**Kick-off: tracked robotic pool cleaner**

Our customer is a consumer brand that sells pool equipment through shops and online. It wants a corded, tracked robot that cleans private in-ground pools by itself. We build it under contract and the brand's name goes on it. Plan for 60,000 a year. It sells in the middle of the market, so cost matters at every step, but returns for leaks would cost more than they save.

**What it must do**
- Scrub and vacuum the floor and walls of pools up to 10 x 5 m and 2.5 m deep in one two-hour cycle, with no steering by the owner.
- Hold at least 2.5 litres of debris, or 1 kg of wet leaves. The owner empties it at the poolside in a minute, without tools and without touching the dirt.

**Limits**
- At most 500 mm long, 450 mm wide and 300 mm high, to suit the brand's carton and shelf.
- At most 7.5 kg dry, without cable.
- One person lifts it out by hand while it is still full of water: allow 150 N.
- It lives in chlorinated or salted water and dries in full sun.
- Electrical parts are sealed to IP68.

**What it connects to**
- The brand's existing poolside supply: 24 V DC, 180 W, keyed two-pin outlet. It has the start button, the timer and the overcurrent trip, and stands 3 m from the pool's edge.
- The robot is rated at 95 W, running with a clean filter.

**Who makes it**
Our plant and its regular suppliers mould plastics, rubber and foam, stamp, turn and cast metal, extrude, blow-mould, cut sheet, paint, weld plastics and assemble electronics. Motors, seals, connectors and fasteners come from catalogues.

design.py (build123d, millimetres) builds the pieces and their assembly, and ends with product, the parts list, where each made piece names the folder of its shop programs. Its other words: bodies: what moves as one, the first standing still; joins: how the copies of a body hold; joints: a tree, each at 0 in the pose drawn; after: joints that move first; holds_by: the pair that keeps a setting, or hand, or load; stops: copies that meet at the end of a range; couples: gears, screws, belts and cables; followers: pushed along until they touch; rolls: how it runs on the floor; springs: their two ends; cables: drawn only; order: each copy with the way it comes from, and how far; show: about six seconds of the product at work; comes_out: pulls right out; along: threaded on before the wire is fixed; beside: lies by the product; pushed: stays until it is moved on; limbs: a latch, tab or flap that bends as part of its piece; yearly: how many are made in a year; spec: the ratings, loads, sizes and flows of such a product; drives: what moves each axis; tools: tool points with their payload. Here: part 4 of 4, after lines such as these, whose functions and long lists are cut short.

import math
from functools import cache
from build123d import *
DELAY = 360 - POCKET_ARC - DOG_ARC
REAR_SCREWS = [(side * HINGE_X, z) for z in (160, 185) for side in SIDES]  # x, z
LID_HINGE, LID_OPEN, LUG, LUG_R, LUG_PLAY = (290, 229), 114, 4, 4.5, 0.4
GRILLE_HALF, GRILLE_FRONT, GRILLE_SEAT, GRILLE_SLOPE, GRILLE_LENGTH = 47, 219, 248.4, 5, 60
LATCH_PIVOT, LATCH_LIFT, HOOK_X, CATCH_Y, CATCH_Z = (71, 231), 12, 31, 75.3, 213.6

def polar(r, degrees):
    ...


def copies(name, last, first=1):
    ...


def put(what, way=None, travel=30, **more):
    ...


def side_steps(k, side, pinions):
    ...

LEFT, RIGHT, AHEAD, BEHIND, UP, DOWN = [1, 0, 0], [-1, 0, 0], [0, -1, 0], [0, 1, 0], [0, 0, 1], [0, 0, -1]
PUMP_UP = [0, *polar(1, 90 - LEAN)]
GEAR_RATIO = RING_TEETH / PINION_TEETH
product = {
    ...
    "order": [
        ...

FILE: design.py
        {"group": "duct", "steps": [
            put("Lid duct-1"),
            put("Basket seal-1", DOWN, 10),
            put("Lid float-1", UP, 45),
            put(copies("Latch spring", 2), UP, 15),
            put("Latch-1", UP, 45),
            put("Latch pin-1", LEFT, 45),
            put("Latch pin-2", RIGHT, 45),
        ]},
        {"group": "lid", "steps": [put("Lid-1"), put("Grille-1", [0, *polar(1, 90 - GRILLE_SLOPE)], 15), put("@duct", DOWN, 65), put(copies("Duct screw", 4), DOWN, 55)]},
        {"group": "left side", "steps": [put("Left shell-1"), put("Side float-1", RIGHT, 80)]},
        {"group": "float", "steps": [put("Float half-1"), put("Float half-2", RIGHT, 10)]},
        put("Tub-1"),
        put(copies("Skirt", 2), UP, 200),
        put(copies("Drain flap", 2), DOWN, 10),
        put("@motor unit", UP, 180),
        put("Left frame-1", LEFT, 40),
        put(["Pinion bush-1", "Pinion bush-3"], LEFT, 45),
        put("@brush", RIGHT, 280),
        put("Right frame-1", RIGHT, 40),
        put("Pinion bush-2", RIGHT, 45),
        *(put(copies("Mount screw", k, k - 1), way, 45) for k, way in ((2, LEFT), (4, RIGHT))),
        put(copies("Frame screw", 4), DOWN),
        *side_steps(1, 1, ["Pinion-1", "Drive pinion-1"]),
        *side_steps(2, -1, ["Pinion-2"]),
        put("Rear cover-1", BEHIND),
        put(copies("Rear screw", len(REAR_SCREWS)), AHEAD, 20),
        put("Bay frame-1", path=[[0, -3.5, 0], [0, 0, 35], [0, -10, 0], [0, 0, 65]]),
        put("@nose", AHEAD, 190),
        *(put(copies("Cover screw", k, k - 1), way, 60) for k, way in ((2, LEFT), (4, RIGHT))),
        put("@left side", LEFT, 100),
        put("Right shell-1", RIGHT, 100),
        put(copies("Shell screw", 4), UP, 90),
        put("Cable plug-1", PUMP_UP, 110),
        put(copies("Cable clamp", 2), PUMP_UP, 110),
        put(copies("Clamp screw", 4), PUMP_UP, 110),
        put("Impeller guard-1", PUMP_UP, 120),
        put("Impeller cover-1", PUMP_UP, 90),
        put(copies("Guard screw", 4), PUMP_UP, 100),
        put("Deck-1", turn={"at": [0, 6, 219], "axis": [1, 0, 0], "angle": 3}, path=[[0, 1, 3], [0, 0, 20], [0, 5, 0], [0, 0, 70]]),
        put(copies("Deck screw", 2), UP, 80),
        put("Cable collar-1", UP, 15),
        put("@basket", UP, 230),
        put("@lid", path=[[0, -1.8, -0.3], [0, 0, 70]]),
        put("Lid pin-1", LEFT, 60),
        put("Lid pin-2", RIGHT, 60),
        put("@float", UP),
        put("Supply plug-1", UP),
    ],
    "show": [
        {"move": {"drive": 1080, "impeller": 3600}, "seconds": 1.8, "steady": True},
        {"move": {"drive": 1080 - GEAR_RATIO * DELAY}, "seconds": 2.2, "steady": True},
        {"move": {"drive": 720 - GEAR_RATIO * DELAY, "impeller": 4800}, "seconds": 0.6, "steady": True},
        {"move": {"latch": LATCH_LIFT}, "seconds": 0.3},
        {"move": {"lid": LID_OPEN}, "seconds": 0.9},
        {"move": {"basket handle": 90}, "seconds": 0.4},
        {"move": {"basket": 280}, "seconds": 1},
    ],
    "spec": {
        "grams": 6400, "size": [None, 440, 253], "volts": 24, "watts": 95, "ip": 68,
        "loads": [{"on": "Front cover-1", "newtons": 150, "way": [0, -0.83, 0.56], "at": [0, 0, 202]}],  # lifted out by its handle, full of water
    },
}
